**Product**
A battery-powered robot that scrubs and dries large hard floors on its own.

**Who needs it and why**
Cleaning teams in shops, halls and hospitals can't staff nightly floor washing. They need a machine that works alone between refills and leaves a floor that people can walk on.

**Cleaning**
- Clean water 70 L, dirty water 50 L
- Scrubbing path 510 mm
- Scrubs to within 120 mm of a wall on one side
- 3 hours of work on a charge

**Getting about**
- Passes a door 900 mm wide in the clear
- Turns round in an aisle 1.8 m wide
- At most 1,300 mm long and 1,350 mm high, so that it fits goods lifts and staff can see over it
- Travels at 1.2 m/s or more
- Climbs and holds on 6% ramps with both tanks full

**Handling and safety**
- Dry mass at most 220 kg
- One person can push it when the battery is dead
- Stops on contact and by a stop button; meets IEC 63327
- Indoor use on wet floors, with splashes of detergent

**Must fit**
- The customers' chargers: 29.2 V, 30 A, with a pilot contact

**Business**
- 300 a year
- A mid-priced product: cost matters, but downtime matters more
- Processes and suppliers are open

---

**What the ramp, the door and the water ask**

The dry machine is planned at 199 kg. With 120 kg of water it weighs 319 kg. A 6% ramp pulls it back with 319 × 9.81 × 0.06 = 188 N. I allow 63 N for rolling and 40 N for the squeegee, so the wheels must push with 291 N. For strength I let one drive wheel carry half the full weight, about 1,600 N.

**Two driven wheels at the rear**

One driven, steered wheel in the nose would run on dry floor, ahead of the brush. But if the front carries 40% of the weight, that wheel needs a friction of 291 / 1,250 = 0.23. Two driven wheels at the rear need 291 / 1,880 = 0.15 and steer by their speed difference. The price is that the right wheel, and the inner 20 mm of the left one, run on the floor that the brush has just wetted.

With 200 mm tyres the ramp needs 291 × 0.1 / 2 = 14.6 N m a wheel. The hub motors are rated at 17 N m and turn at 134 rpm, which is 1.4 m/s. Each has a 30 N m spring brake, so the pair holds 600 N against the ramp's 188 N. A latching hand lever behind each wheel frees its brake for pushing.

Each axle is 42CrMo4, 20 mm thick with an 11 mm bore for the motor cable. It is clamped on a flat, 88 mm inside the tyre's middle. There 1,600 N × 88 mm on a section of 620 mm³ gives 227 MPa, just under a third of this steel's yield strength when quenched and tempered (750 MPa); fatigue at the notch where the flat ends must still be worked out. The 8 mm rails alone would let each wheel lean by half a degree or more under that moment, so a cross tie, 60 × 8 mm, joins them beside the axles. It sees 29 MPa.

Two bought casters carry the nose, 200 kg each. On an uneven floor one may carry it alone. Even with the centre of mass 400 mm ahead of the axle, that would be 319 × 400 / 672 = 190 kg. The larger battery that 3 hours of work need could bring the dry machine to its limit of 220 kg, and this load to 340 × 400 / 672 = 202 kg, over their rating; stronger casters must then replace them, unless the centre of mass proves to lie further back.

**A disc that fits under the floor plate**

Two cylindrical brushes would save length, but they need two driven shafts with bearings at both ends. Length isn't short here, so one 510 mm disc does the work. It stands 57 mm to the right, toward the wall.

Between the deck plate and the chassis's base plate there are 160 mm, and the deck must rise 50. An upright 550 W gearmotor of common build doesn't fit in the remaining 110 mm. A worm gearmotor lying down does, with 7 mm to spare. With about 27 kg of deck on the bristles, a friction of 0.35 and a mean radius of 0.2 m, the disc takes 18.5 N m; the gearmotor is rated at 22. Three rubber mounts let the disc tilt with the floor.

Four parallel links carry the deck. The 1,000 N screw actuator pulls at a slant, and its leverage worsens on the way up: it needs about 320 N at the floor and 640 N at the top. Lifting uses 31 mm of its 60 mm stroke. Once the brush is down, the actuator's pin runs on in a slot, so the deck rests on the floor by its own weight.

**A squeegee that gives way**

The squeegee is 810 mm wide over its tip rollers and swings 25 degrees each way about an upright pin. A wall pushes the tip roller back instead of stopping the robot. Four short links and a second actuator raise it by 45 mm; that takes about 290 N at worst for 10 kg. Two star knobs release the beam, and washers under its caster posts reset the height as the blades wear.

**Tanks round the battery**

Battery, dirty tank and clean tank could lie on top of one another. On 0.3 m² that stack would end near 900 mm, which fits, but every battery change would mean lifting both tanks. Instead the clean tank wraps round a bay, and the recovery tank stands in it above the battery. Only that one has to come out.

Two mould halves can't form both sides of this bay, so the left side is a separate hollow panel. It also carries the cables to the head.

The vacuum motor can pull 14 kPa, which puts about 3 kN on each side wall of the recovery tank (0.20 m²). Its wall is therefore 7 mm, with three grooves round it and three along its floor, each 20 mm deep. Whether it withstands buckling and creep must be worked out before its mould is ordered. The main tank sees no suction and has 6 mm.

**Processes for 300 a year**

Tanks, head, top cover and side panel are rotomoulded in HDPE, which gives large hollow shapes from simple moulds. In the tanks and the side panel, threaded inserts are set hot into closed sockets, so no fixing pierces their walls. The front cover and bumper housing are vacuum-formed ABS, 4 mm thick. Chassis and deck are S235, laser-cut, bent, welded and coated. Small pieces with bosses and lugs, such as the console and the fill cap, are injection moulded. Motors, actuators, casters, battery, brush and sensors are bought.

**Power, cables and stopping**

The 25.6 V, 100 Ah battery suits the 29.2 V chargers. A relay keeps the inlet dead until the charger's pilot contact closes it. Two contactors in series feed the drives. A safety controller drops them if the stop button, the rubber edge on the bumper or a brake lever calls for it.

The cables that run to the rear are tied to loops under the base plate. The brush motor's cable hangs in a free bow, as the deck moves.

**Assembly and service**

The chassis is welded and coated first. The squeegee's lift block goes on, then the main tank with its side panel, the casters, the trims and the deck. Battery and recovery tank are lowered in from above. Hub drives, built on the bench, slide in from the sides. The squeegee, the electronics on the front frame, the covers and the head follow. To change the battery, the front cover, the top cover, the suction pipe with its debris basket, the recovery tank's hoses, the tank itself and the battery's strap must come off.

**Check against the brief**

- **Water:** 70 L is to be tested by filling; the estimate is 73 L. 50 L at the float valve is to be tested too. If more than 71% of the water is recovered, the dirty tank fills first. At the pump's full 1.5 L/min a fill lasts 47 minutes.
- **Path:** 510 mm, met.
- **Wall:** met, at 93 mm with the squeegee straight and 60 mm once it gives way. At 60 mm the blade ends about 13 mm inside the brush's edge and leaves a wet strip, so the robot must keep to 93 mm.
- **3 hours:** missed. 2,560 Wh / 850 W is 3.0 h from full to empty, with no reserve, and brush and suction at full rated power would shorten it to less than 2.4 h. Even at 18.5 N m the brush takes 550 × 18.5 / 22 = 460 W; with 500 W for suction, 3 hours need over 2,880 Wh. A larger battery must be sized from the measured draw; it costs weight, and the body must grow taller so that the tanks keep their 70 L and 50 L.
- **Door:** met, 810 mm.
- **Aisle:** met; the nose sweeps a circle of 1.57 m.
- **Length:** met, 1,160 mm as it stands and about 1,220 mm with the squeegee fully swung.
- **Height:** about 1,210 mm as drawn, with the hatch shut. That leaves 140 mm for the body to grow, to be checked with the battery too.
- **Speed:** met, 1.4 m/s.
- **Ramp:** met for torque and brakes; grip on a wet ramp is to be tested.
- **Dry mass:** 199 kg as drawn, which leaves 21 kg for the larger battery and the taller body; to be checked once the battery is sized.
- **Pushing by hand:** the levers free the wheels, but the self-locking actuators may leave deck and squeegee on the floor. With full tanks the push is then about 63 + 40 + 27 × 9.81 × 0.35 = 196 N on the level. The effort is to be tested; if it is too much, both lifts need a release by hand.
- **Stopping and IEC 63327:** missed, as it stops too late after contact and feels none above the rubber edge; the rest is to be tested. The brakes need about 0.5 m from full speed on the level, and the rubber edge is 15 mm thick. It feels only what meets the nose 66 to 96 mm above the floor. Lidar and cameras must slow the robot first, and they are outside the safety circuit. A safety-rated scanner must replace the lidar, low enough to see a person lying on the floor, and stop the robot short of people through a safety controller with inputs for it. It costs more and needs a larger opening in the nose; braking tests down a wet 6% ramp with both tanks full set its field. Further rubber edges must guard the front cover; their places have to be worked out round its cameras, grilles and charging inlet, once the body's height is set.
- **Charger:** met, 30 A behind a 40 A fuse.
- **Splashes:** to be tested.
- **Cost:** not costed; bought parts and moulds must be priced for 300 a year before release.

Three more weak spots remain. The blade reaches only about 20 mm past the brush on the right, so tight turns may leave a wet strip on which people can slip; the robot must therefore dry it at once in a second pass, brush raised. That routine is still to be written, and the floor's dryness tested. The main tank's powder charge has a narrow window, estimated at 50 g in 11.4 kg; trial mouldings must show whether it can be held. The control board's actuator outputs would overheat if driven without a break, so software must limit them to a full stroke, 7.5 s, and a thermal cut-out on the board must back it up; neither is in the model yet.

**Stops too late, runs too short**

The model that follows has neither the larger battery with its taller body, nor the safety-rated scanner with its controller, nor the further rubber edges. All of them hold up its release: scanner and edges keep people from harm, and the battery decides the bay in the main tank's mould.

design.py (build123d, millimetres) builds the pieces and their assembly, and ends with product, the parts list, where each made piece names the folder of its shop programs. Its other words: bodies: what moves as one, the first standing still; joins: how the copies of a body hold; joints: a tree, each at 0 in the pose drawn; stops: copies that meet at the end of a range; loops: pins that close a linkage; rolls: how it runs on the floor; cables: drawn only; order: each copy with the way it comes from, and how far; show: about six seconds of the product at work; along: threaded on before the wire is fixed; slings: cloth or cord fast to two bodies; carries: the load of its use; yearly: how many are made in a year; spec: the ratings, loads, sizes and flows of such a product; drives: what moves each axis; tools: tool points with their payload. Part 1 of 5:

FILE: design.py
"""Autonomous floor scrubber-dryer, 70 L, with one 510 mm disc. Origin on the floor under the drive axle; +y is forward, +x the robot's right."""

import functools
from math import asin, atan2, cos, degrees, hypot, radians, sin, sqrt, tan

from build123d import *


# ---- Body ----
SIDE_X, TAPER = 232, 4.5  # half width at the axle; the sides open toward the front
SEAT_Z = 280  # top of the base plate
SEAM_Y, SEAM_GAP = 490, 2  # between tank and front cover
REAR_Y, REAR_FLAT, REAR_CROWN, CORNER_R = -218, 85, 8, 60  # rear face: place, half width of its flat, angle of its wings
NECK_STEP = 38  # the rear face steps in above the waist
WAIST_Z = (783, 731, 663)  # upper edge, root and lower edge of the groove round the rear
TANK_WALL, COVER_WALL, FORMED_WALL = 6, 5, 4
WELL_WALL = 7  # with its hoops and ribs it bears the full suction of 14 kPa
POWDER_R, PANEL_POWDER_R = 3, 2  # the melt rounds the inside of an edge
POWDER_ANGLE, PANEL_POWDER_ANGLE = 54, 57  # it fills those at which the wall turns by more than this
TOP_Y, TOP_Z, TOP_SLOPE = 100, 1120, 9.5  # the tank's top at its rear edge
TOP_KNEE_Y, TOP_FRONT_Z = 440, 1022
HEAD_SEAT_Z, HEAD_KNEE_Z = 838, 1010  # the head's seat runs at 45 degrees between these
GROOVE_DEEP, GROOVE_BLEND, ARCH_DEEP, ARCH_BLEND = 23, 8, 15, 6
WAIST_GROOVE = (((305, 695, 95), (470, 250)), ((272, 626, 85), (410, 250)), ((250, 574, 70), (374, 250)))  # knee (y, z, r) and foot of each line
WHEEL_ARCH = (((-153, 250), (-136, 553, 60), (176, 488, 75), (247, 250)),
              ((-113, 250), (-97, 461, 52), (161, 406, 57), (210, 250)),
              ((-94, 250), (-83, 443, 42), (143, 393, 48), (187, 250)))  # outer line, root, inner line
DRAIN_RECESS = ((378, 1200, 0), (378, 868, 18), (402, 836, 18), (402, 518, 26), (458, 518, 26), (458, 1200, 0))
DRAIN_FLOOR_X = 210
FLUTE_X, FLUTE_Y, FLUTE_TOP = 164, -146, 712  # recess for the suction hose in the right rear corner
NOTCH_Y, NOTCH_TOP, NOTCH_X = (352, 446), 342, 214  # opening at the strainer
BROW_Z, BROW_SLOPE = 356, 42  # the groove ends over it
PANEL_X, PANEL_TOP, PANEL_OUT = 134, 374, 7  # raised panel at the foot of the rear face
SPOUT_X, SPOUT_TIP, SPOUT_SLOPE, SPOUT_FOOT_Z = 72, (-292, 742), 40, 585
BLEND = 5  # at the root of spout and panel
FILLER_D, CAP_D, CAP_FROM_TIP, CAP_SUNK = 84, 100, 72, 7
BASIN = (51, (-51, 52), 30, 54)  # round the cap: half width, ends, corner radius and draft
CAP_GASKET, CAP_GAP = 4, 2.6  # free and squeezed
BAY_X, BAY_Y = 144, 150  # battery bay, open to the front, below and above
BERTH_X, BERTH_Y, BERTH_R = 180, 132, 44  # over the bay, for the recovery tank
SPLIT_Y, SPLIT_LEAN, SPLIT_GAP = -150, 9, 1  # two mould halves can't form both sides of the berth, so the left side is a panel of its own from the parting line on
SHOULDER_Y, BRACE_Z, BRACE_LEG, BRACE_SCREW = 176, (700, 1070), 32, 22  # where the panel's ledge begins, and the angles that tie it to the tank
LEDGE_SLOPE, GUTTER_Y = 2, 365  # the recovery tank stands on it; its floor falls to a gutter, which is level with the drain's bore
WELL_X, WELL_Y, WELL_R, WELL_EDGE = 175, (138, 504), 40, 12  # recovery tank, 50 L at its float valve
HOOP_Z, HOOP_DEEP, HOOP_ROOT, HOOP_DRAFT = (640, 745, 850), 20, 20, 30  # grooves round it
RIB_X, RIB_END = (-88, -8, 72), 425  # the same grooves along its floor end short of the front
WELL_NOTCH, ROOF_GAP = (128, 395, 590), 6  # the corner that is cut away for the drain, and the room under the top cover
HATCH_Y, NECK_D, HATCH_D, HATCH_T = 262, 168, 210, 10
HATCH_GASKET, HATCH_GAP, CATCH_X = 8, 6, 97  # the gasket free and squeezed
NECK_TOP, NECK_SEAT_D, NECK_STEP_Z, MOUTH_D = 1138, 184, 1155, 154  # the neck's lip seal slides in the top cover's bore, whatever the mouldings stray
LID_STRAP_X, LID_STRAP_Z = 215, (990, 1048)
LID_LUG = ((-126, -94, 148, 184), 11)  # on the plateau: outline and height
PLATEAU_Z, PLATEAU_X, PLATEAU_Y = 1183, 140, (132, 388)
LID_THICK, LID_EDGE = 48, 7
LID_LIP = 17  # three walls high

# ---- Head and console ----
HEAD_IN, HEAD_TOP, HEAD_REAR_Y = 20, 1168, -176
POD_AT, POD_HALF, POD_HIGH, POD_FACE = (-16, 963), 72, 36, 52  # ridge's middle (y, z), half length, height, slope of the camera's face
BEACON_AT, BEACON_PAD_Z = (-128, 60), 1171
BEACON_PEG, BEACON_COLLAR, BEACON_GAP = 20, 24, 2  # a peg keeps it from turning, and a collar limits its gasket's squeeze
CONSOLE_AT, CONSOLE_TILT = (0, -204, 1134), 49
BEZEL_HIGH, TRAY_HIGH = 28, 22
CHIN_AT = (-172, 917)  # where the console's pedestal leaves the rear face
CHIN_FRAME = (76, 17, 7)  # round its camera: half width, half height, height
GRIP_AT, GRIP_SIZE, GRIP_DEEP = (-76, -30), (58, 14), 8  # finger hold in its right side, along and under the console's seat
WINDOW_SUNK = 2

# ---- Nose ----
SLOT_Z = (304, 323)  # the lidar looks out between these
BUMPER_X, BUMPER_NOSE, BUMPER_LOW, BUMPER_DRAFT = 274, 769, 66, 1.2
FRONT_Y, FRONT_LEAN = 752, 4
BUMPER_CUTAWAY = ((470, 212), (522, 212, 14), (564, 52), (470, 52))  # room for the deck
STRIP_Z, STRIP_OUT = (66, 96), 15
LIDAR_Y = 700  # from here it sees 257 degrees
DROP_V, DROP_SUNK, DROP_TILT = 302, 20, 45  # a camera in a recess of the front face watches the floor from 0.1 m ahead of the bumper
NOSE_OPENING = (180, 602)  # half width and front edge of the way from chassis to front frame

BASE_T, PLATE_T, BAR_T = 10, 5, 8
UNDER_Z = SEAT_Z - BASE_T
RAIL_X, RAIL_LOW, RAIL_LOBE = 120, 238, (-88, 72)
TIE_Y, TIE_Z = 40, (62, 122)  # the cross tie takes the moment of both axles
LOOP_X, LOOP_Y, LOOP_SIZE = 91, (250, 470), (52, 20)  # loops to which the cables are tied; they keep them above the raised gearmotor
LOOP_LANE_Z, LOOP_LEAD = UNDER_Z - 12, 25  # the cables' height in them, and their straight run before and behind
BELT_T, BELT_LOW, BELT_OUT = 2, 212, 10
BELT_LINE = ((2, -128), (-12, -108, 2), (2, -90, 4), (2, 181, 4), (-12, 201, 2), (2, 238, 4), (2, 366, 4), (-20, 403, 2), (2, 462, 4), (2, 490))  # (out, along) on the side
BELT_ARCH = ((-52, BELT_LOW, 60), (8, 220, 100), (62, 195, 100), (100, 151, 14), (130, 151, 14), (170, BELT_LOW, 10))
BELT_FLANGES, BELT_SCREWS = ((-78, 168), (250, 354)), (-60, 150, 335)
CASTOR_AT, CASTOR_H, CASTOR_HOLES = (92, 698), 100, (61.5, 51.5)
CASTOR_T, CASTOR_TRAIL, CASTOR_R = 4, 26, 37.5
BRIDGE_X, BRIDGE_Y = 148, (660, 733)
TANK_SCREWS, PANEL_SCREWS = ((144, -100), (-144, -100), (195, 110), (-144, 110), (179, 364)), ((-179, 215), (-179, 364))
CABLE_HOLE, CABLE_HOLE_D = (92, 574), 40
BUMPER_POSTS, POST_HIGH = ((230, 540), (150, 690)), 20
ELBOW_AT, PIPE_D, PIPE_WALL = (182, -166), 28, 2

# ---- Hub drive: distances from the robot's middle along the axle ----
WHEEL_R, TYRE_X, SHELL_D = 100, (178, 238), 176
AXLE_D, AXLE_START, AXLE_FLAT, FLAT_X = 20, 88, 8, (93.2, 119.8)
BEARING_X, BEARING_D, BEARING_W = (171, 230), 42, 12  # 6004
BEARING_SEAT = BEARING_D - 0.02  # N7, as the outer ring turns
AXLE_TIP_D = AXLE_D - 0.02  # the closed cover admits no ram, so its bearing slides onto the axle
STATOR_X, STATOR_D, ROTOR_D, STATOR_SEAT = (193, 225), 131, 146, 25.06
STATOR_KEY, STATOR_KEY_X, KEY_FLOOR = (8, 7, 18), 215, 8.5  # DIN 6885 A
COLLAR_D, COLLAR_X = 28, (185, 204)  # the stator is pressed up to it, and the leads come out through it
AXLE_BORE, LEAD_D, LEAD_X, ENCODER_LEAD_R = 11, 10, 182, 27  # for a 9 mm cable
SLEEVE_X, SLEEVE_D, SLEEVE_TIGHT = 142, 36, 0.08  # knurled for the brake's hub
SLEEVE_BORE = 28  # a tube passes it, and backs the inner ring while the axle is pressed in
COVER_X, COVER_PCD = 234, 160
BRAKE_D, BRAKE_X, BRAKE_HUB_D, BRAKE_ARM = 138, (134, 166), 50, 107  # it is centred by the axle, and one screw in its arm takes the torque
RELEASE_R, RELEASE_AT, RELEASE_TURN, RELEASE_X = 84, 62, 44, 159  # its hand release: radius and angle of the pivot, throw, and the lever's inner face
PILOT_X, CORD, CORD_CHAMFER = 227, 1.5, 2.1  # the cover's pilot, and the O-ring in its corner

# ---- Brush deck ----
DECK_AT, BRUSH_D, DECK_Z = (57, 368), 510, 110
DECK_LINK, DECK_DROP, DECK_LIFT = 200, 65, 50
DECK_PIVOTS = ((225, 170), (325, 125))  # (y, z) on the deck
DECK_RAM = (20, (86, 245), (262, 135))  # x, chassis pin, deck pin
DECK_FLOAT, WIPER_FLOAT = 40, 20  # slots in which the actuators run on, once brush or blades are on the floor
SPLASH_OPEN = 44  # the splash ring is open in front, where the deck nears the casters as its brush wears
SKIRT_LINE = ((216, -232), (270, -161, 16), (270, 170))
SKIRT_HIGH, SKIRT_RAIL_T, STRAP_Z, SKIRT_SCREWS = 74, 4, (42, 76), (-140, -107, -76, -17, 71, 128, 160)
DECK_ROLLER_AT, NOZZLE_AT = (280, -32), (110, 0)
TROUGH_PCD, TROUGH_HOLE = 240, 12  # the spinning brush throws the water against its trough's wall
GEAR_PCD, LUG_PCD, DRIVE_D, DRIVE_T = 96, 96, 140, 5
FLEX_PCD, FLEX_TURN, FLEX_HIGH = 104, 55, 20  # three rubber mounts drive the brush and let it tilt with the floor

# ---- Squeegee ----
SWING_Y, SWING, SWING_RANGE = -55, -10, 25
WIPER_PIVOTS, WIPER_REACH, WIPER_DROP, WIPER_LIFT = ((-65, 140), (-65, 190)), 115, 30, 45
WIPER_RAM = (18, (-185, 245), (-15, 131))
CHEEK_X, BLOCK_Z = 47, 98
NECK_HALF, SWING_PIN = 56, 16
STOP_REACH, STOP_POST_D, STOP_SLEEVE_D, STOP_LOW = 60, 20, 30, 52  # the carrier's neck meets a rubber sleeve this far behind the pivot
BEAM_Z, BEAM_REAR, BEAM_FRONT = (28, 62), (222, 536), (395, 657)  # centre y and radius of each face
TIP_AT, PORT_Y, KNOB_AT = (370, -178), -288, (132, -273)
POST_AT, TRAIL, TRAIL_TURN = (240, -241), 80, (-27, -70)
FORK_Z, FORK_W, TRAIL_WHEEL_R, TRAIL_RANGE = 88, 40, 31, (-30, 84)
FORK_KNOB_Y, SWIVEL_D = -48, 12
BLADE_T, BLADE_HIGH, BLADE_STRAP_Z = 4, 56, (24, 60)
BLADE_BITE, SHIM_T = 3, 2  # the blades bend back until the casters carry; they are drawn straight
REAR_ARC, FRONT_ARC, LATCH_AT, DAM_AT = 38.5, 37.5, 5, 36.5  # degrees along the blades
REAR_SCREW_AT, FRONT_SCREWS_AT = 34.5, (6, 25)

# ---- Inside the body ----
BATTERY, BATTERY_PLAY, BATTERY_PAD = (270, 300, 215), 3, (6, 4)  # the pad under its strap: free and squeezed
BATTERY_Y, BATTERY_SCREWS = 328, (161, 495)
PLUG_AT, PLUG_SIZE, PLUG_SUNK = (-95, 468), (48, 22, 72), 12  # the battery's plug: x, z; it is pulled through a window in the frame
FRAME_Y, FRAME_T, FRAME_R, FRAME_X, FRAME_TOP = 510, 5, 10, 219, 920
FRAME_FEET, FRAME_STAYS, WELL_STAYS = ((40, 534), (130, 534)), (203, 895), (40, 900)
SHELF_Z, BRACKET_Z, FLANGE, FLANGE_SCREW = 700, 490, 36, 24
VACUUM_AT, VACUUM_PCD, VACUUM_TURN = (95, 612), 176, 60
EXHAUST_AT, HORN_D, HORN_END = (43, 750), 34, 700  # x, z
FAN_V, FAN_SIZE, FAN_PITCH = 533, (80, 25), 71.5  # up the front face
UNITS = {"Wheel driver": ((150, 90), (-105, 395)), "Contactor": ((70, 50), (40, 390), (25, 540)), "Fuse holder": ((80, 36), (150, 390)), "Branch fuses": ((70, 44), (25, 625)),
         "Minus bar": ((110, 16), (-115, 535)), "Charge relay": ((40, 30), (112, 545)), "Brush driver": ((100, 64), (140, 616)), "Vacuum driver": ((100, 64), (140, 470)),
         "Computer": ((160, 110), (-115, 770)), "Converter": ((100, 40), (135, 860)), "Safety controller": ((110, 50), (-125, 872))}  # width and height, and each place (x, z) on the frame
TERMINAL_HIGH, EAR_T = 20, 3
BOARD_AT, BOARD_SIZE = (-110, 610), (170, 100)
RISER = (Vector(192, -184, 757), Vector(41, 338, 1018))
AIR_PIPE = (Vector(-108, 535, 950), Vector(-108, 300, 1040))
CABLE_WAY, CABLE_WAY_D = (Vector(-199, 94, 1038), Vector(-238, 505, 945)), 26  # through the side panel to the head
DRAIN_AT, DRAIN_D, DRAIN_CLAMP_X = (430, 546), 32, 156
WAY_D, RISER_SEAL_D, RISER_SUNK = 40, 36, 30  # sleeves lead the riser and the drain hose through the main tank
STRAINER_AT, PUMP_AT, VALVE_AT = (380, 308), (182, 260), (190, 465)
PROBES, STEM_D, SEAL_HOLE = ((228, 370), (20, 975)), 12, 16
INSERTS, INSERT_TIP = {8: (18, 16), 6: (9, 11)}, 3  # closed sockets, by thread: diameter and depth; the rotomoulder can't hold inserts in its mould, so they are set in hot


def half_width(y):
    return SIDE_X + y * tan(radians(TAPER))


def top_z(y):
    return TOP_Z - (y - TOP_Y) * tan(radians(TOP_SLOPE))


def toward(azimuth, elevation=0):
    """Unit vector: azimuth from +x toward +y, elevation toward +z."""
    a, e = radians(azimuth), radians(elevation)
    return Vector(cos(a) * cos(e), sin(a) * cos(e), sin(e))


def mirrored(corners):
    """The right half of an outline, from the rear forward, completed by its left half."""
    return [*corners, *[(-c[0], *c[1:]) for c in reversed(corners) if c[0]]]


def trace(corners, inset=0.0, closed=True):
    """Lines and arcs through corners (u, v) or (u, v, radius), moved to their left by inset."""
    points = [Vector(c[0], c[1]) for c in corners]
    count, spots = len(points), []
    for k, point in enumerate(points):
        before = (point - points[k - 1] if k or closed else points[1] - point).normalized()
        after = (points[(k + 1) % count] - point if k < count - 1 or closed else before).normalized()
        turn = atan2(before.cross(after).Z, before.dot(after))
        left = Vector(-before.Y - after.Y, before.X + after.X).normalized()
        point = point + left * (inset / cos(turn / 2))
        radius = corners[k][2] if len(corners[k]) > 2 else 0
        radius = max(radius - inset * (1 if turn > 0 else -1), 0) if radius and abs(turn) > 1e-6 else 0
        reach, sag = radius * tan(abs(turn) / 2), radius * (1 / cos(turn / 2) - 1) * (1 if turn > 0 else -1)
        spots.append((point - before * reach, point + left * sag, point + after * reach))
    edges = []
    for k, (start, middle, end) in enumerate(spots):
        if (end - start).length > 1e-6:
            edges.append(Edge.make_three_point_arc(start, middle, end))
        if (k < count - 1 or closed) and (spots[(k + 1) % count][0] - end).length > 1e-6:
            edges.append(Edge.make_line(end, spots[(k + 1) % count][0]))
    return edges


def contour(corners, inset=0.0):
    """A face with rounded corners, set in all round by inset."""
    area = sum(a[0] * b[1] - a[1] * b[0] for a, b in zip(corners, [*corners[1:], corners[0]]))
    return Face(Wire(trace(corners if area > 0 else corners[::-1], inset)))


def band(corners, start, end):
    """The strip between start and end to the left of an open line: the section of bent sheet."""
    one, other = trace(corners, start, False), trace(corners, end, False)
    return Face(Wire([*one, Edge.make_line(one[-1] @ 1, other[-1] @ 1), *other[::-1], Edge.make_line(other[0] @ 0, one[0] @ 0)]))


def oblong(u0, u1, v0, v1, radius=0):
    return [(u0, v0, radius), (u1, v0, radius), (u1, v1, radius), (u0, v1, radius)]


def prism(plane, face, start, end):
    return Solid.extrude(plane.offset(start) * face, plane.z_dir * (end - start))


def shaved(solid, facets, inset=0.0):
    """What is left of solid behind the facets (point, outward normal), each moved in by inset."""
    for point, normal in facets:
        normal = Vector(normal).normalized()
        solid = solid.split(Plane(Vector(point) - normal * inset, z_dir=normal), Keep.BOTTOM)
    return solid


def both_sides(facets):
    flip = lambda v: Vector(-v.X, v.Y, v.Z)
    return [*facets, *[(flip(Vector(point)), flip(Vector(normal))) for point, normal in facets]]


def facetted(facets, radius, inset=0.0):
    """A convex body behind its facets, all edges rounded."""
    core = shaved(Solid.make_box(3000, 3000, 3000, Plane((-1500, -1500, -1000))), facets, radius)
    return core.offset_3d([], radius - inset, kind=Kind.ARC)


def faces_at_edges(solid):
    faces = {}
    for face in solid.faces():
        for edge in face.edges():
            faces.setdefault(edge, []).append(face)
    return faces


def creases(solid, least=8):
    """The edges at which two faces meet at an angle."""
    return ShapeList(e for e, f in faces_at_edges(solid).items() if len(f) == 2 and f[0].normal_at(e @ 0.5).get_angle(f[1].normal_at(e @ 0.5)) > least)


def seams(solid, tool):
    """The creases that tool has left on solid."""
    return [e for e in creases(solid) if tool.shell().distance_to(e @ 0.5) < 1e-3]


def mound(plane, corners, deep, draft, radius, inset=0.0):
    """A raised pad whose top lies in plane; its sides spread by draft, down to deep."""
    slope, wall = tan(radians(draft)), inset / cos(radians(draft))
    solid = prism(plane, contour(corners, wall - inset * slope), -deep, -inset)
    solid = solid.draft([f for f in solid.faces() if abs(f.normal_at().dot(plane.z_dir)) < 0.1], plane.offset(-inset), draft)
    rim = [e for e in solid.edges() if abs(plane.to_local_coords(e @ 0.5).Z + inset) < 1e-3]
    return solid.fillet(radius - inset, rim) if radius > inset else solid


def pocket(plane, corners, deep, radius, grow=0.0):
    """The tool for a recess whose floor lies in plane, with a rounded floor edge."""
    solid = prism(plane, contour(corners, -grow), -grow, deep)
    return solid.fillet(radius + grow, [e for e in solid.edges() if abs(plane.to_local_coords(e @ 0.5).Z + grow) < 1e-3])


def side_plane(side, out=0.0):
    """On the body's right (1) or left (-1) side: x runs forward on the right and rearward on the left, y up."""
    normal = toward(-TAPER if side > 0 else 180 + TAPER)
    return Plane(Vector(side * SIDE_X, 0, 0) + normal * out, x_dir=Vector(0, 0, 1).cross(normal), z_dir=normal)


CONSOLE = Plane(CONSOLE_AT, x_dir=(1, 0, 0), z_dir=toward(-90, 90 - CONSOLE_TILT))
FILLER = Plane(Vector(0, *SPOUT_TIP) + toward(90, SPOUT_SLOPE) * CAP_FROM_TIP, x_dir=(1, 0, 0), z_dir=toward(-90, 90 - SPOUT_SLOPE))


# ---- Outer forms. With inset they give the room inside a wall of that thickness. ----
def rear_corner(rear_y, set_in=0):
    """Where the wing of a rear face meets the side."""
    wing, side = tan(radians(REAR_CROWN)), tan(radians(TAPER))
    y = (rear_y + (SIDE_X - set_in - REAR_FLAT) * wing) / (1 - wing * side)
    return half_width(y) - set_in, y


def plan(rear_y, front_y, set_in=0):
    return mirrored([(REAR_FLAT, rear_y, 300), (*rear_corner(rear_y, set_in), CORNER_R), (half_width(front_y) - set_in, front_y)])


def head_seat(front=600):
    """The tank seen from the side, above its waist."""
    drop = (top_z(TOP_KNEE_Y) - TOP_FRONT_Z) / (SEAM_Y - TOP_KNEE_Y)
    return [(-400, 200), (front, 200), (front, TOP_FRONT_Z - (front - SEAM_Y) * drop), (TOP_KNEE_Y, top_z(TOP_KNEE_Y), 120), (TOP_Y, TOP_Z, 20),
            (TOP_Y, HEAD_KNEE_Z, 62), (TOP_Y - HEAD_KNEE_Z + HEAD_SEAT_Z, HEAD_SEAT_Z, 62), (-400, HEAD_SEAT_Z)]


def groove(rails, blend, inset):
    """The tool for a V groove with a rounded root, from the (point, outward) stations of its upper edge, root and lower edge."""
    upper, root, lower = ([p for p, _ in rail] for rail in rails)
    upper, lower = ([p + (p - r) * 0.2 for p, r in zip(line, root)] for line in (upper, lower))
    run = [sum((b - a).length for a, b in zip(root[:k], root[1:k + 1])) for k in range(len(root))]
    above, below = ([r + (p - r).normalized() * blend for p, r in zip(line, root)] for line in (upper, lower))
    lines = [upper, above, [(a + r + b) / 3 for a, r, b in zip(above, root, below)], below, lower]
    if inset:  # each line moves in between the normals of its two faces
        curves, moved = [Edge.make_spline(line, parameters=run) for line in lines], []
        for k, line in enumerate(lines):
            sides = [[(a - b).cross(curves[k].tangent_at(p)).normalized() for p, a, b in zip(line, lines[j], lines[j + 1])] for j in (max(k - 1, 0), min(k, 3))]
            moved.append([p + (m + n) * (inset / (1 + m.dot(n))) for p, m, n in zip(line, *sides)])
        lines = moved
        for line in lines:
            for end, before in ((0, 1), (-1, -2)):
                line[end] += (line[before] - line[end]) * ((root[0].Z - line[end].Z) / (line[before].Z - line[end].Z))
    lines = [[p + n * 60 for p, (_, n) in zip(upper, rails[0])], *lines, [p + n * 30 for p, (_, n) in zip(lower, rails[2])]]
    curves = [Edge.make_spline(line, parameters=run) for line in lines]
    faces = [Face.make_surface_from_curves(a, b) for a, b in zip(curves, [*curves[1:], curves[0]])]
    return Solid(Shell([*faces, *[Face(Wire.make_polygon([line[end] for line in lines])) for end in (0, -1)]])).fix()


def side_rail(edges, counts, deep):
    """Stations along edges that are drawn on the right side, sunk by deep."""
    wall = side_plane(1, -deep)
    return [(wall.from_local_coords(p), wall.z_dir) for p in [*[e @ (k / n) for e, n in zip(edges, counts) for k in range(n)], edges[-1] @ 1]]


@functools.cache
def waist_groove(inset):
    """The groove that rises on each side and runs round the rear."""
    rails = []
    for (knee, foot), z, deep, step in zip(WAIST_GROOVE, WAIST_Z, (0, GROOVE_DEEP, 0), (NECK_STEP, NECK_STEP - 10, 0)):
        rear = trace([(0, REAR_Y + step), *plan(REAR_Y + step, 100)[:3]], deep, False)
        points = [(e @ (k / n), e % (k / n)) for e, n in zip(rear, (2, 2, 2, 6)) for k in range(n)]
        points = [(Vector(p.X, p.Y, z), Vector(way.Y, -way.X)) for p, way in points]
        points += side_rail(trace([(-200, z), (-70, z, 200), knee, foot], 0, False)[1:], (2, 8, 6, 8), deep)
        rails.append([(Vector(-p.X, p.Y, p.Z), Vector(-n.X, n.Y)) for p, n in points[:0:-1]] + points)
    return groove(rails, GROOVE_BLEND, inset)


@functools.cache
def arch_groove(inset):
    """The smaller groove over the right wheel."""
    return groove([side_rail(trace(line, 0, False), (6, 5, 6, 5, 6), deep) for line, deep in zip(WHEEL_ARCH, (0, ARCH_DEEP, 0))], ARCH_BLEND, inset)


def spout(inset):
    y, z = SPOUT_TIP
    return facetted([(FILLER.origin, FILLER.z_dir), ((0, y, z), toward(-90, -8)), ((0, REAR_Y - 16, SPOUT_FOOT_Z + 14), toward(-90, -22)), ((0, REAR_Y, SPOUT_FOOT_Z), toward(-90, -50)), ((0, 0, HEAD_SEAT_Z - 9), (0, 0, 1)),
                     ((0, -130, 0), (0, 1, 0)), ((0, 0, 520), (0, 0, -1)), *both_sides([((SPOUT_X, -200, 0), toward(-6))])], 12, inset)


def eased(room, radius, least):
    """The room inside a rotomoulding, with the sharp edges that are left chamfered as the melt fills them."""
    faces = faces_at_edges(room)
    for edge in creases(room, least):
        sections, steps = [], min(1 + int(edge.length / 8), 6)
        for share in (k / steps for k in range(steps + 1)):
            under = edge @ share - sum((face.normal_at(edge @ share) for face in faces[edge]), Vector()).normalized()
            first, second = (face.normal_at(under) for face in faces[edge])
            half = max(radians(first.get_angle(second)) / 2, 0.62)
            deep = (0.52 if abs((edge % share).Z) > 0.9 else 0.66) * radius * half  # least in an upright edge
            frame = Plane(edge @ share + edge % share * (0.6 * share - 0.3), x_dir=first + second, z_dir=edge % share)
            sections.append(frame * (Pos((1 - deep) / 2, 0) * Wire.make_rect(deep + 1, 2 * deep / tan(half) + 1.6)))
        rest = room.cut(Solid.make_loft(sections, True)).solids()
        room = next((solid for solid in rest if len(solid.faces()) > len(room.faces()) and solid.is_valid), room)
    return room


LEDGE = Plane((0, GUTTER_Y, DRAIN_AT[1] - PIPE_D / 2 + PIPE_WALL - WELL_WALL), x_dir=(1, 0, 0), z_dir=toward(90, 90 - LEDGE_SLOPE))


def over_ledge(inset):
    floor = [(-400, 0), (10, 0, 40), (315, -150), (315, 900), (-400, 900)]
    return prism(Plane(LEDGE.origin, LEDGE.y_dir, LEDGE.x_dir), contour(floor, -inset), -500, 300)


def berth(inset):
    """The tool for the room that the mould leaves for the recovery tank and, under it, the battery; it is open to the left."""
    room = prism(Plane.XY, contour(oblong(-400, BERTH_X, BERTH_Y, 600, BERTH_R), -inset), 300, 1300).intersect(over_ledge(inset)).solid()
    room = room.fillet(TANK_WALL + inset, [e for e in creases(room) if e.center().Z < 1000])
    room = room.fuse(prism(Plane.XY, contour(oblong(-400, BAY_X, BAY_Y, 600, 20), -inset), 200, 700)).solid().split(Plane.XZ.offset(-530)).split(Plane.YZ.offset(-300))
    return room.fillet(POWDER_R if inset else 8, [e for e in creases(room) if 201 < e.center().Z < 1000 and e.center().Y < 529 and e.center().X > -299])


SPLIT = Plane((0, SPLIT_Y, SEAT_Z), x_dir=(1, 0, 0), z_dir=toward(90, -SPLIT_LEAN))


def rebate(inset):
    """The tool for the side panel's seat in the main tank."""
    rear = [(-Axis((0, 0, z), (0, 1, 0)).intersect(SPLIT).Y, z) for z in (200, 1300)]
    return pocket(Plane((-BERTH_X, 0, 0), x_dir=(0, -1, 0), z_dir=(-1, 0, 0)), [*rear, (-600, 1300), (-600, 200)], 150, 3, inset)


def sockets(places, thread, inset):
    """Pull pins stand in the mould, and the wall closes over them: their room, or (with inset) their bosses."""
    diameter, deep = INSERTS[thread]
    r, tip = diameter / 2 + 1.04 * inset, -deep - 1.04 * inset  # the pin draws heat, and a little more melt
    root = [(r, -inset - 1.2), (r + 2.2, 1 - inset), (r + 2.2, 1)] if inset else [(r, 1)]
    pin = Solid.revolve(Plane.XZ * contour([(0, tip), (r, tip, INSERT_TIP + inset), *root, (0, 1)]), 360, Axis.Z)
    return [place * pin for place in places]


def dent(floor, corners, deep, draft, radius, inset):
    """The tool for a recess with sloping sides, whose floor lies in that plane."""
    return mound(Plane(floor.origin, floor.x_dir, -floor.z_dir), [(u, -v, r) for u, v, r in corners], deep + 6, draft, radius, -inset)


@functools.cache
def hull(inset):
    """Main tank and side panel as one plain body."""
    with BuildPart() as tank:
        add(prism(Plane.XY, contour(plan(REAR_Y + NECK_STEP, 560), inset), 220, 1200))
        add(prism(Plane.YZ, contour(head_seat(), inset), -400, 400), mode=Mode.INTERSECT)
        fillet([e for e in creases(tank.part) if e.center().Z > 800 and e.center().Y < 555 and e.bounding_box().min.Z > 800], 18 - inset)
        add(prism(Plane.XY, contour(plan(REAR_Y, 560), inset), 220, WAIST_Z[1]))
        split(bisect_by=Plane.XZ.offset(SEAM_GAP - SEAM_Y + inset))
        split(bisect_by=Plane.XY.offset(SEAT_Z + inset))
    return tank.solid()


def rims(solid, inset, others):
    """Its creases on the floor and on the front face, with the others."""
    return [e for e in creases(solid) if e in others or e.center().Z < SEAT_Z + inset + 1 or e.center().Y > SEAM_Y - SEAM_GAP - inset - 1]


@functools.cache
def tank_form(inset=0):
    with BuildPart() as tank:
        add(hull(inset))
        add(berth(inset), mode=Mode.SUBTRACT)
        fillet(rims(tank.part, inset, [e for e in seams(tank.part, berth(inset)) if e.center().X > -BERTH_X]), POWDER_R if inset else 8)
        plain = tank.part.shell()
        panel = mound(Plane.XZ.offset(PANEL_OUT - REAR_Y), oblong(-PANEL_X, PANEL_X, SEAT_Z + 32, PANEL_TOP, 14), 28, 55, 0, inset)
        panel = panel.intersect(prism(Plane.XY, contour(plan(REAR_Y, 100), inset - PANEL_OUT + 1), SEAT_Z + 10, 500)).solid()
        add(panel)
        fillet([e for e in seams(tank.part, panel) if plain.distance_to(e @ 0.5) < 1e-3], BLEND + inset)
        for x, outline, radius in ((DRAIN_FLOOR_X, DRAIN_RECESS, 14), (NOTCH_X, oblong(*NOTCH_Y, 200, NOTCH_TOP, 14), 8), (FLUTE_X, oblong(-300, FLUTE_Y, 200, FLUTE_TOP, 30), 18)):
            recess = pocket(Plane.YZ.offset(x), outline, 100, radius, inset)
            add(recess, mode=Mode.SUBTRACT)
            fillet(seams(tank.part, recess), POWDER_R - 0.2 if inset else 7)
        brow = Plane(beside(1, 0, NOTCH_Y[0], BROW_Z), z_dir=toward(-TAPER, BROW_SLOPE)).offset(-inset)
        add(waist_groove(inset).cut(Solid.make_box(200, 300, 300, Plane((200, 280, 200))).split(brow, Keep.BOTTOM)), mode=Mode.SUBTRACT)
        add([arch_groove(inset), arch_groove(inset).mirror(Plane.YZ), rebate(inset)], mode=Mode.SUBTRACT)
        nose = spout(inset)
        add(nose)
        fillet(seams(tank.part, nose), BLEND + inset)
        half, ends, radius, draft = BASIN
        add(dent(FILLER.offset(-CAP_SUNK), oblong(-half, half, *ends, radius), CAP_SUNK, draft, 2, inset), mode=Mode.SUBTRACT)
    body = eased(tank.solid(), POWDER_R, POWDER_ANGLE) if inset else tank.solid()
    return body.cut(*sockets(TANK_SEATS, 8, inset), *sockets(WALL_SEATS, 6, inset))


@functools.cache
def panel_form(inset=0):
    with BuildPart() as panel:
        add(hull(inset))
        ledge = prism(Plane.XY, contour(oblong(-300, -BAY_X, SHOULDER_Y, 600, 20), inset), 200, 700).cut(over_ledge(inset)).solid()
        ledge = ledge.fillet(10 - inset, [e for e in creases(ledge) if e.center().Z > 300])
        room = prism(Plane.YZ, contour(oblong(-300, 550, 250, 1200)), -BERTH_X - inset, 300).cut(ledge).solid()
        room = room.fillet(4 + inset, [e for e in seams(room, ledge) if e.center().X < -BERTH_X - inset + 0.1 and e.center().Y < 549 and e.center().Z > 251])
        add(room, mode=Mode.SUBTRACT)
        fillet(rims(panel.part, inset, seams(panel.part, room)), PANEL_POWDER_R if inset else TANK_WALL)
        add([waist_groove(inset), arch_groove(inset).mirror(Plane.YZ)], mode=Mode.SUBTRACT)
        split(bisect_by=SPLIT.offset(SPLIT_GAP + inset))
        if not inset:  # clears the root of its seat
            split(bisect_by=Plane(SPLIT.from_local_coords((-BERTH_X, 0, SPLIT_GAP + 2)), z_dir=SPLIT.z_dir - SPLIT.x_dir))
    body = eased(panel.solid(), PANEL_POWDER_R, PANEL_POWDER_ANGLE) if inset else panel.solid()
    return body.cut(*sockets(PANEL_FEET, 8, inset), *sockets(PANEL_SEATS, 6, inset))


def pod_plane(side):
    """On a side pod's camera face, x along its ridge."""
    wall = side_plane(1, -HEAD_IN)
    along, down = (wall.x_dir + wall.y_dir).normalized(), (wall.x_dir - wall.y_dir).normalized()
    normal = wall.z_dir * cos(radians(POD_FACE)) + down * sin(radians(POD_FACE))
    middle = wall.from_local_coords(POD_AT) + wall.z_dir * (POD_HIGH / 2 - 1) + down * ((POD_HIGH / 2 + 1) / tan(radians(POD_FACE)))
    flip = lambda v: Vector(side * v.X, v.Y, v.Z)
    return Plane(flip(middle), x_dir=flip(along), z_dir=flip(normal))


def pod(inset):
    wall, face = side_plane(1, -HEAD_IN), pod_plane(1)
    ridge, out = wall.from_local_coords((*POD_AT, POD_HIGH)), wall.z_dir
    up = (wall.y_dir - wall.x_dir).normalized()
    ends = [(ridge + face.x_dir * (way * POD_HALF), out * 0.8 + face.x_dir * way) for way in (1, -1)]
    solid = facetted([(face.origin, face.z_dir), (ridge + up * 4, out + up * 0.66), *ends, (wall.origin - out * 30, -out)], 9, inset)
    return shaved(solid, [(wall.origin - out * 9, -out)])


CHIN = Plane(Vector(0, *CHIN_AT) + toward(-90, 45) * 78, x_dir=(1, 0, 0), z_dir=toward(-90, -45))
CHIN_SIDE = Plane((172, -150, 0), z_dir=toward(-13))
TRAY_SEAT = CONSOLE.offset(-BEZEL_HIGH - TRAY_HIGH)
WINDOW = Pos(-HEAD_IN, 0, 0) * Location(side_plane(1)) * Pos(-84, 1044, -WINDOW_SUNK)
WINDOW_OPENING = [(-19, -60, 7), (17, -34, 11), (17, 59, 7), (-19, 59, 7)]
WINDOW_SEAT = [(-23, -68, 11), (21, -36, 15), (21, 63, 11), (-23, 63, 11)]


def grip_floor():
    middle = Axis(TRAY_SEAT.from_local_coords((0, *GRIP_AT)), (1, 0, 0)).intersect(CHIN_SIDE)
    return Plane(middle, TRAY_SEAT.z_dir.cross(CHIN_SIDE.z_dir), CHIN_SIDE.z_dir).offset(-GRIP_DEEP)


@functools.cache
def head_form(inset=0):
    seat = [(-300, HEAD_SEAT_Z), *head_seat()[6:4:-1], (TOP_Y, 1300), (-300, 1300)]
    with BuildPart() as head:
        add(prism(Plane.XY, contour(plan(HEAD_REAR_Y, 200, HEAD_IN), inset), 700, 1250))
        add(prism(Plane.YZ, contour(seat, SEAM_GAP + inset), -300, 300), mode=Mode.INTERSECT)
        fillet([e for e in creases(head.part) if e.center().Z < 1249], 10 - inset)
        shoulder = (half_width(0) - HEAD_IN, 0, HEAD_TOP - 46)
        add(shaved(head.part, [((0, 0, HEAD_TOP), (0, 0, 1)), *both_sides([(shoulder, toward(-TAPER, 48))])], inset), mode=Mode.REPLACE)
        add(facetted([(CHIN.origin, CHIN.z_dir), ((0, -120, 0), (0, 1, 0)), ((0, 0, 1140), (0, 0, 1)), ((0, 0, 880), (0, 0, -1)), ((0, -300, 0), (0, -1, 0)),
                      *both_sides([(CHIN_SIDE.origin, CHIN_SIDE.z_dir)])], 16, inset))
        split(bisect_by=TRAY_SEAT.offset(-inset), keep=Keep.BOTTOM)
        add([pod(inset), pod(inset).mirror(Plane.YZ)])
        x, y = BEACON_AT
        pad = mound(Plane.XY.offset(BEACON_PAD_Z), oblong(x - 52, x + 40, y - 40, y + 60, 20), 34, 24, 6, inset)
        add(shaved(pad, [((0, TOP_Y - SEAM_GAP, 0), (0, 1, 0))], inset))
        u, v, high = CHIN_FRAME
        add(mound(CHIN.offset(high), oblong(-u, u, -v, v, 12), high + 9, 30, 6, inset))
        u, v = (size / 2 for size in GRIP_SIZE)
        add(dent(grip_floor(), oblong(-u, u, -v, v, 6), GRIP_DEEP, 35, 3, inset), mode=Mode.SUBTRACT)
        add(dent(Plane(WINDOW), WINDOW_SEAT, WINDOW_SUNK, 50, 2, inset), mode=Mode.SUBTRACT)
    return head.part


LID_UNDERSIDE = [(0, top_z(0)), *head_seat(540)[3:1:-1]]


@functools.cache
def lid_form(inset=0):
    rear, front = TOP_Y + SEAM_GAP, SEAM_Y - SEAM_GAP
    over = [(540, 1042), (TOP_KNEE_Y, top_z(TOP_KNEE_Y) + LID_THICK, 150), (0, top_z(0) + LID_THICK)]
    with BuildPart() as lid:
        add(prism(Plane.YZ, contour([*LID_UNDERSIDE, *over], LID_EDGE), -300, 300))
        add(prism(Plane.XY, contour(mirrored([(half_width(rear) - 6, rear), (half_width(front) - 3, front)]), LID_EDGE), 900, 1300), mode=Mode.INTERSECT)
        bevels = [((half_width(y) - 5, y, z + LID_LIP), Vector(1, -tan(radians(TAPER)), 0) + Vector(0, tan(radians(fall)), 1) * lean)
                  for y, z, fall, lean in ((300, top_z(300), TOP_SLOPE, 0.8), (SEAM_Y, TOP_FRONT_Z + 4, 33, 0.62))]
        add(shaved(lid.part, both_sides(bevels), LID_EDGE).offset_3d([], LID_EDGE - inset, kind=Kind.ARC), mode=Mode.REPLACE)
        plateau = mound(Plane.XY.offset(PLATEAU_Z), oblong(-PLATEAU_X, PLATEAU_X, *PLATEAU_Y, 24), 75, 24, 8, inset)
        add(shaved(plateau, [((0, TOP_Y, TOP_Z + LID_THICK - 10), toward(-90, TOP_SLOPE - 90))]))
        if inset:
            fillet(creases(lid.part), inset - 0.8)
        for side in (1, -1):  # finger holds
            add(pocket(Plane((side * (PLATEAU_X - 12), HATCH_Y, 0), x_dir=(0, side, 0), z_dir=(side, 0, 0)), oblong(-22, 22, PLATEAU_Z - 34, 1300, 10), 40, 6, inset), mode=Mode.SUBTRACT)
        add(mound(Plane.XY.offset(PLATEAU_Z + LID_LUG[1]), oblong(*LID_LUG[0], 10), 20, 20, 6, inset))
        mouth, seat = MOUTH_D / 2, NECK_SEAT_D / 2
        bore = contour([(-20, 1000), (seat, 1000), (seat, NECK_STEP_Z, 4), (mouth, NECK_STEP_Z, 7), (mouth, 1250), (-20, 1250)], -inset)
        revolve(Plane.XZ.offset(-HATCH_Y) * bore.split(Plane.YZ), Axis((0, HATCH_Y, 0), UP), mode=Mode.SUBTRACT)
    return lid.part


FRONT = Plane((0, FRONT_Y, SLOT_Z[1]), x_dir=(-1, 0, 0), z_dir=toward(90, FRONT_LEAN))
BROW = Plane((0, SEAM_Y, 1078), x_dir=(-1, 0, 0), z_dir=toward(90, 72))
VISOR = Plane((0, 645, 985), x_dir=(-1, 0, 0), z_dir=toward(90, 42))
DROP = Plane(FRONT.from_local_coords((0, DROP_V, -DROP_SUNK)), x_dir=(-1, 0, 0), z_dir=toward(90, -DROP_TILT))
COVER_SIDE = Plane((half_width(SEAM_Y), SEAM_Y, SLOT_Z[1]), x_dir=toward(91.5), z_dir=toward(91.5).cross(FRONT.y_dir))


@functools.cache
def front_form(inset=0):
    """It runs on past the seam, to where the formed sheet is trimmed."""
    x, base = half_width(SEAM_Y), SEAM_Y - 20
    draft = lambda y: x - (y - SEAM_Y) * tan(radians(1.5))
    outline = mirrored([(draft(300), 300), (draft(684), 684, 85), (112, FRONT_Y, 200)])
    with BuildPart() as cover:
        section = Plane.XY.offset(SLOT_Z[1]) * contour(outline, inset)
        add(Solid.extrude(section.translate(FRONT.y_dir * -50), FRONT.y_dir * 900))
        crown = [(BROW.origin, BROW.z_dir), (VISOR.origin, VISOR.z_dir), *both_sides([((x, SEAM_Y, TOP_FRONT_Z + 10), (1, 0.7, 0.6))])]
        add(shaved(cover.part, [*crown, ((0, SEAM_Y, SLOT_Z[1]), toward(90, -88.5)), ((0, base - 60, 0), (0, -1, 0))], inset), mode=Mode.REPLACE)
        fillet([e for e in creases(cover.part) if e.center().Z > 700 and e.center().Y > base - 50], 16 - inset)
        fillet([e for e in creases(cover.part) if e.center().Z < 400 and e.center().Y > base - 50], 7 - inset)
        ramp, flank = (FRONT.from_local_coords((0, DROP_V - 110, 0)), toward(-90, -29)), (DROP.origin + Vector(92, 0, 0), toward(-30))
        recess = facetted([(DROP.origin, -DROP.z_dir), ramp, *both_sides([flank]), (FRONT.offset(40).origin, FRONT.z_dir)], 6, -inset)
        add(recess, mode=Mode.SUBTRACT)
        fillet(seams(cover.part, recess), 10 - inset)
        split(bisect_by=Plane.XZ.offset(-base), keep=Keep.BOTTOM)
    return cover.part


BUMPER_PLAN = [(BUMPER_X, 440), (BUMPER_X, 683, 110), (104, BUMPER_NOSE, 380)]


@functools.cache
def bumper_form(inset=0):
    """It runs on past the seam and the lower edge, to where the formed sheet is trimmed."""
    deep = SLOT_Z[0] - BUMPER_LOW
    outline = [(x - 4, y - 4, *r) for x, y, *r in BUMPER_PLAN]
    return mound(Plane.XY.offset(SLOT_Z[0]), mirrored([(*outline[0][:2], 15), *outline[1:]]), deep + 20, BUMPER_DRAFT, 8, inset)


# ---- Places ----
def spot(origin, normal=(0, 0, 1), along=None):
    return Location(Plane(origin, x_dir=along, z_dir=normal))


def on(plane, u=0, v=0, out=0, flip=False):
    return Location(plane) * Pos(u, v, out) * Rot(180 * flip, 0, 0)


def pairs(points):
    return [(side * p[0], *p[1:]) for p in points for side in (1, -1)]


def ring(count, diameter, start=0):
    return [(diameter / 2 * cos(radians(start + k * 360 / count)), diameter / 2 * sin(radians(start + k * 360 / count))) for k in range(count)]


def beside(side, out, along, z=0):
    """A point by its place on the body's side."""
    point = side_plane(1).from_local_coords((along, z, out))
    return Vector(side * point.X, point.Y, z)


def beam_spot(face, angle, z, out=0):
    """On the beam's rear or front face, looking away from the metal."""
    centre_y, radius = face
    way = toward(angle - 90)
    normal = way if face == BEAM_REAR else -way
    return spot(Vector(0, centre_y, z) + way * radius + normal * out, normal, Vector(0, 0, 1).cross(normal))


UP, DOWN = (0, 0, 1), (0, 0, -1)
SIDES = (1, -1)
HERE = Location()
FRAME = Plane((0, FRAME_Y + FRAME_T, 0), x_dir=(-1, 0, 0), z_dir=(0, 1, 0))
DECK = Pos(*DECK_AT, 0)
SWUNG = Pos(0, SWING_Y, 0) * Rot(0, 0, SWING) * Pos(0, -SWING_Y, 0)
HUBS = [spot((0, 0, WHEEL_R), (side, 0, 0), DOWN) for side in SIDES]
DECK_REACH = sqrt(DECK_LINK ** 2 - DECK_DROP ** 2)
RAIL_PIVOTS = [(y + DECK_REACH, z + DECK_DROP) for y, z in DECK_PIVOTS]
HANGER_PIVOTS = [(y - WIPER_REACH, z + WIPER_DROP) for y, z in WIPER_PIVOTS]
LINK_X, SHOULDER = RAIL_X + BAR_T, 10
REAR_BELT = [(-x, y, *r) for x, y, *r in plan(REAR_Y - BELT_OUT, -131, -BELT_T)[2::-1]] + plan(REAR_Y - BELT_OUT, -131, -BELT_T)[:3]
BELT_HOLES = [*[beside(side, -15, u) for u in BELT_SCREWS for side in SIDES], *[Vector(x, REAR_Y - BELT_OUT + 16, 0) for x in (-45, 45)]]
REAR_SENSORS = [spot(Vector(side * REAR_FLAT, REAR_Y - BELT_OUT, 241) + toward(90 - side * (90 - REAR_CROWN)) * 66, toward(side * REAR_CROWN - 90), toward(side * REAR_CROWN)) for side in SIDES]
LAMPS = [spot(beside(side, BELT_T, -32, 243), side_plane(side).z_dir, side_plane(side).x_dir) for side in SIDES]
HEAD_SCREWS = [*[spot((x, -135, HEAD_SEAT_Z)) for x in (100, -100)], *[spot((x, TOP_Y, 1072), (0, -1, 0)) for x in (110, -110)]]
STAY_SPOTS = [spot((x, SEAM_Y - SEAM_GAP, z), (0, 1, 0)) for x, z in pairs([FRAME_STAYS])]

STRAP_SPOTS = [spot((side * LID_STRAP_X, SEAM_Y - SEAM_GAP, z), (0, 1, 0)) for z in LID_STRAP_Z for side in SIDES]  # on tank, side panel and top cover
PORTS = [spot((NOTCH_X, *STRAINER_AT), (1, 0, 0), UP), *[spot((x, y, z), (0, 1, 0)) for (x, z), y in zip(PROBES, (SEAM_Y - SEAM_GAP, WELL_Y[1]))]]
WELL_SEATS = [spot((x, WELL_Y[1], z), (0, 1, 0)) for x, z in pairs([WELL_STAYS])]
CLIP_SPOTS = [spot((FLUTE_X, -180, 608), (1, 0, 0), UP), spot((DRAIN_FLOOR_X, DRAIN_AT[0], 930), (1, 0, 0), UP)]
BRACES = [Pos(SEAM_GAP - BERTH_X, BERTH_Y + SEAM_GAP, z) for z in BRACE_Z]
BRACE_SPOTS = [place * leg for leg in (spot((BRACE_SCREW, -SEAM_GAP, 0), (0, 1, 0)), spot((-SEAM_GAP, BRACE_SCREW, 0), (1, 0, 0))) for place in BRACES]  # two on the tank, two on the panel
TANK_SEATS, PANEL_FEET = ([spot((x, y, SEAT_Z), DOWN) for x, y in screws] for screws in (TANK_SCREWS, PANEL_SCREWS))
WALL_SEATS, PANEL_SEATS = [*HEAD_SCREWS, *CLIP_SPOTS, STAY_SPOTS[0], STRAP_SPOTS[0], *BRACE_SPOTS[:2]], [STAY_SPOTS[1], STRAP_SPOTS[1], *BRACE_SPOTS[2:]]
TRAY_SCREWS = [(146, 45), (-146, 45), (144, -25), (-144, -25)]
BEZEL_SCREWS = [(170, -87), (-170, -87), (0, -91), (145, 84), (-145, 84), (0, 86)]
KEY_AT, STOP_AT, START_AT, DIAL_AT = (-152, 36), (-138, -54), (136, -54), (48, -4)
BAR_X, BAR_Y = 112, -72
CAMERAS = [Location(pod_plane(1)), Location(pod_plane(-1)), Location(CHIN.offset(CHIN_FRAME[2]))]
FRONT_CAMERAS = [on(FRONT, 0, 470), Location(DROP)]
HEAD_SENSORS = [*[spot(beside(side, -HEAD_IN, 76, 1070), side_plane(side).z_dir) for side in SIDES], *[spot((side * 88, HEAD_REAR_Y + 0.9, 886), toward(side * 4.6 - 90), toward(side * 4.6)) for side in SIDES]]
INLET, INLET_D = on(COVER_SIDE, 66, 281), 36
COVER_SCREWS = [(u, z - FLANGE_SCREW - SLOT_Z[1]) for z in (SHELF_Z, BRACKET_Z) for u in (40, -40)]
HINGE_X, HINGE_Z, HATCH_OPENS = -113, PLATEAU_Z + HATCH_GAP + HATCH_T + 3, 100
FAN = on(FRONT, 0, FAN_V, -FORMED_WALL, True)
FAN_HOLES = [(u * FAN_PITCH / 2, v * FAN_PITCH / 2) for u in SIDES for v in SIDES]
EXHAUST = on(FRONT, -EXHAUST_AT[0], EXHAUST_AT[1] - SLOT_Z[1] + 1)


def bumper_spots():
    drop, (x0, y0, _), (x1, y1, _) = SLOT_Z[0] - 245, *BUMPER_PLAN[1:]
    slant, spots = degrees(atan2(y1 - y0, x0 - x1)), []
    for x, y, azimuth in ((BUMPER_X - 4, 564, 0), (x0 - 4 + (x1 - x0) * 0.44, y0 - 4 + (y1 - y0) * 0.44, 90 - slant)):
        for side in SIDES:
            turned = azimuth if side > 0 else 180 - azimuth
            spots.append(spot(Vector(side * x, y, 245) + toward(turned) * drop * tan(radians(BUMPER_DRAFT)), toward(turned, BUMPER_DRAFT), toward(turned + 90)))
    return spots


def pipe_spot(pipe):
    return spot(pipe[0], pipe[1] - pipe[0], (pipe[1] - pipe[0]).cross(Vector(0, 0, 1)))


def crossing(pipe, y):
    """Where a pipe passes the plane at y, looking back along it."""
    return pipe_spot(pipe) * Pos(0, 0, (y - pipe[0].Y) / (pipe[1] - pipe[0]).normalized().Y) * Rot(180, 0, 0)


UNIT_SCREWS = [(side * (size[0] / 2 + 7) - x, z) for size, *places in UNITS.values() for x, z in places for side in SIDES]
BOARD_HOLES = [(u * (BOARD_SIZE[0] / 2 - 6), v * (BOARD_SIZE[1] / 2 - 6)) for u in SIDES for v in SIDES]
PLUG_ROWS = {-40: {"Supply": 3, "Drives": 3, "Safe": 3, "Pump": 2, "Valve": 2, "Brakes": 4, "Deck lift": 2, "Squeegee lift": 2, "Lamps": 2, "Rear sonar": 4, "Front sonar": 4},
             40: {"Converter": 3, "Computer": 3, "Dirty probe": 3, "Console": 6, "Beacon": 2, "Head sonar": 4, "Clean probe": 3, "Safety": 5}}  # each plug's width in pins of 2.5 mm
PLUGS = {name: (-71 + sum(2.5 * n + gap for n in list(row.values())[:k]) + (2.5 * row[name] + gap) / 2, v)
         for (v, row), gap in zip(PLUG_ROWS.items(), (6, 9)) for k, name in enumerate(row)}
BOARD = on(FRAME, -BOARD_AT[0], BOARD_AT[1], 10)
SHELF_SCREWS = [(-x, z - FLANGE_SCREW) for z, xs in ((SHELF_Z, (0, 170)), (BRACKET_Z, (-40, 40))) for x in xs]


# ---- Features that many pieces share ----
def holes(places, diameter, deep=400):
    if places:
        with Locations(*places):
            Hole(diameter / 2, deep)


def slab(plane, corners, thick):
    extrude(plane * contour(corners), thick, plane.z_dir)


def turned(corners):
    """A profile of (radius, z) revolved about z."""
    revolve(Plane.XZ * contour(corners), Axis.Z)


def rod(diameter, z0, z1, at=(0, 0), mode=Mode.ADD):
    with Locations((*at, (z0 + z1) / 2)):
        Cylinder(diameter / 2, z1 - z0, mode=mode)


def block(x0, x1, y0, y1, z0, z1, radius=0, mode=Mode.ADD):
    extrude(Plane.XY.offset(z0) * contour(oblong(x0, x1, y0, y1, radius)), z1 - z0, UP, mode=mode)


def grille(rings, pitch):
    """The places of holes in a hexagonal field."""
    span = range(-rings, rings + 1)
    return [(pitch * (i + j / 2), pitch * j * sin(radians(60))) for i in span for j in span if abs(i + j) <= rings]


def sleeve(outside, bore, z0, z1):
    with BuildPart() as part:
        rod(outside, z0, z1)
        rod(bore, z0, z1, mode=Mode.SUBTRACT)
    return part.part


CUFF_TIGHT = 0.94  # a cuff's bore, as a share of the pipe that it grips


def hose(points, start, end, outside, bore, rib=0, pitch=7, cuffs=((20, 0), (20, 0)), collar=None):
    """A hose through points that leaves along start and arrives along end; cuffs are straight (length, diameter), and the last may begin with a collar."""
    points, start, end = [Vector(p) for p in points], Vector(start).normalized(), Vector(end).normalized()
    (first, first_d), (last, last_d) = cuffs
    path = Edge.make_spline([points[0] + start * first, *points[1:-1], points[-1] - end * last], [start, end], scale=False)
    count = 2 * round(path.length / pitch)
    outer = [(points[0], start, first_d or outside), *[(path @ (k / count), path % (k / count), outside - 2 * rib * (k % 2)) for k in range(count + 1)], (points[-1], end, last_d or outside)]
    ends = [[(p, way, CUFF_TIGHT * bore) for p, way, _ in cuff] for cuff in (outer[:2], outer[-2:])]
    inner = [*ends[0], *[(p, way, bore + 0.6) for p, way, _ in outer[3:-3:2]], *ends[1]]
    outer[1:1] = [(outer[1][0] - start * 2, start, first_d)] if first_d else []
    steps = [(2, collar[1]), collar, (collar[0] + 2, last_d)] if collar else [(2, last_d)] if last_d else []
    outer[-1:-1] = [(outer[-2][0] + end * along, end, diameter) for along, diameter in steps]
    walls = []
    for stations in (outer, inner):
        across, rings = Plane(points[0], z_dir=start).x_dir, []
        for point, way, diameter in stations:
            across = (across - way * across.dot(way)).normalized()
            rings.append(Edge.make_circle(diameter / 2, Plane(point, across, way)))
        walls.append(rings)
    faces = [Face.make_surface_from_curves(a, b) for rings in walls for a, b in zip(rings, rings[1:])]
    return Solid(Shell([*faces, *[Face(Wire([walls[0][k]]), [Wire([walls[1][k]])]) for k in (0, -1)]])).fix()


# ---- Tanks and covers ----
FILLER_NOTCH = oblong(-FILLER_D / 2 - 6, FILLER_D / 2 + 6, -11, 11, 4)
RISER_WAY = (RISER[1] - RISER[0]).normalized()
RISER_SLEEVE = Plane(RISER[0] + RISER_WAY * 24, x_dir=RISER_WAY.cross(Vector(0, 1, 0)), z_dir=RISER_WAY)
SLEEVE_MOUTH = Plane((0, BERTH_Y + 2, 0), z_dir=(0, 1, 0))
TANK_HOLES = [(crossing(RISER, -150), WAY_D, 30), (crossing(RISER[::-1], BERTH_Y - 3), WAY_D, 20),
              (spot(((BERTH_X + DRAIN_FLOOR_X) / 2, *DRAIN_AT), (1, 0, 0)), WAY_D, 24), *[(place, SEAL_HOLE, 10) for place in PORTS[:2]]]  # place, diameter, depth


def make_main_tank():
    with BuildPart() as tank:
        add(tank_form())
        add(tank_form(TANK_WALL), mode=Mode.SUBTRACT)
        holes([on(FILLER, out=-CAP_SUNK)], FILLER_D, 8)
        add(prism(FILLER, contour(FILLER_NOTCH), -CAP_SUNK - 8, 0), mode=Mode.SUBTRACT)  # for the cap's lugs
        for place, diameter, deep in TANK_HOLES:
            holes([place], diameter, deep)
    return tank.part


PANEL_HOLES = [(crossing(CABLE_WAY, TOP_Y + 3), CABLE_WAY_D, 10), (crossing(CABLE_WAY[::-1], SEAM_Y - 5), CABLE_WAY_D, 12)]


def make_side_panel():
    with BuildPart() as panel:
        add(panel_form())
        add(panel_form(TANK_WALL), mode=Mode.SUBTRACT)
        for place, diameter, deep in PANEL_HOLES:
            holes([place], diameter, deep)
    return panel.part


def make_panel_brace():
    with BuildPart() as brace:
        extrude(band([(0, BRACE_LEG), (0, 0, 4), (BRACE_LEG, 0)], 0, 2), 12, both=True)
        holes([spot((BRACE_SCREW, 0, 0), (0, 1, 0)), spot((0, BRACE_SCREW, 0), (1, 0, 0))], 7.5, 3)  # wide, for what the mouldings stray
    return brace.part


RISER_PORT = crossing(RISER, WELL_Y[0] + RISER_SUNK)


def hoop(z, inset):
    """The tool for a groove round the recovery tank."""
    root, mouth = HOOP_ROOT / 2, HOOP_ROOT / 2 + (HOOP_DEEP + 10) * tan(radians(HOOP_DRAFT))
    section = contour([(-HOOP_DEEP, -root, 4), (10, -mouth), (10, mouth), (-HOOP_DEEP, root, 4)], -inset)
    path = Wire(trace(oblong(-WELL_X, WELL_X, *WELL_Y, WELL_R)))
    return Pos(0, 0, z) * Solid.sweep(Plane(path @ 0, x_dir=(path % 0).cross(Vector(UP)), z_dir=-(path % 0)) * section, path)


def floor_ribs(inset=0):
    crest = Plane(LEDGE.from_local_coords((0, -GUTTER_Y, HOOP_DEEP)), LEDGE.x_dir, LEDGE.z_dir)
    return [mound(crest, oblong(x - HOOP_ROOT / 2, x + HOOP_ROOT / 2, 100, RIB_END, 9), HOOP_DEEP + 10, HOOP_DRAFT, 4, -inset) for x in RIB_X]


@functools.cache
def well_form(inset=0):
    x, y, z = WELL_NOTCH
    with BuildPart() as tank:
        add(prism(Plane.XY, contour(oblong(-WELL_X, WELL_X, *WELL_Y, WELL_R), inset), 480, 1200))
        add(prism(Plane.YZ, contour([*head_seat()[:4], (HATCH_Y, top_z(HATCH_Y), 200), (-400, top_z(HATCH_Y))], ROOF_GAP + inset), -300, 300), mode=Mode.INTERSECT)
        for floor in (LEDGE, Plane.XY.offset(LEDGE.origin.Z)):
            split(bisect_by=floor.offset(inset))
        add(pocket(Plane.YZ.offset(x), oblong(y, 600, 400, z, 16), 100, 6, inset), mode=Mode.SUBTRACT)
        fillet(creases(tank.part), WELL_EDGE - inset)
        middle = crossing(RISER, WELL_Y[0] + 18).position
        seat = prism(Plane.XZ, Pos(middle.X, middle.Z) * Face(Wire.make_circle(32 + inset)), -250, -100).split(Plane(RISER_PORT).offset(-inset))  # square to the riser
        seat = seat.fillet(4 + inset, seat.edges().filter_by(GeomType.ELLIPSE))
        for recess in (seat, *floor_ribs(inset), *[hoop(level, inset) for level in HOOP_Z]):
            add(recess, mode=Mode.SUBTRACT)
            fillet(seams(tank.part, recess), WELL_WALL + POWDER_R - inset)
        rod(NECK_D - 2 * inset, 1040, NECK_TOP + 14 - inset, (0, HATCH_Y))
        fillet([e for e in creases(tank.part) if 1040 < e.center().Z < NECK_TOP], 3 + inset)
        if not inset:
            fillet([e for e in creases(tank.part) if e.center().Z > NECK_TOP], WELL_WALL)
    return tank.solid().cut(*sockets(WELL_SEATS, 6, inset))


WELL_HOLES = [(RISER_PORT, RISER_SEAL_D, 10), (crossing(AIR_PIPE, WELL_Y[1] - 3), PIPE_D, 16), (spot((WELL_NOTCH[0], *DRAIN_AT), (1, 0, 0)), PIPE_D, 12), (PORTS[2], SEAL_HOLE, 10)]


def make_recovery_tank():
    with BuildPart() as tank:
        add(well_form())
        add(well_form(WELL_WALL), mode=Mode.SUBTRACT)
        split(bisect_by=Plane.XY.offset(NECK_TOP), keep=Keep.BOTTOM)
        for place, diameter, deep in WELL_HOLES:
            holes([place], diameter, deep)
    return tank.part


HINGE_FOOT_HOLES, HINGE_LEAF_HOLES = [(HINGE_X - 8, HATCH_Y + v) for v in (35, -35)], [(HINGE_X + 24, HATCH_Y + v) for v in (12, -12)]
LID_INSERTS = [spot((x, y, PLATEAU_Z)) for x, y in (*HINGE_FOOT_HOLES, (CATCH_X, HATCH_Y))]
LID_HOLES = [*[(place, 6, 11) for place in LID_INSERTS], *[(place, 9, 8) for place in STRAP_SPOTS[2:]]]
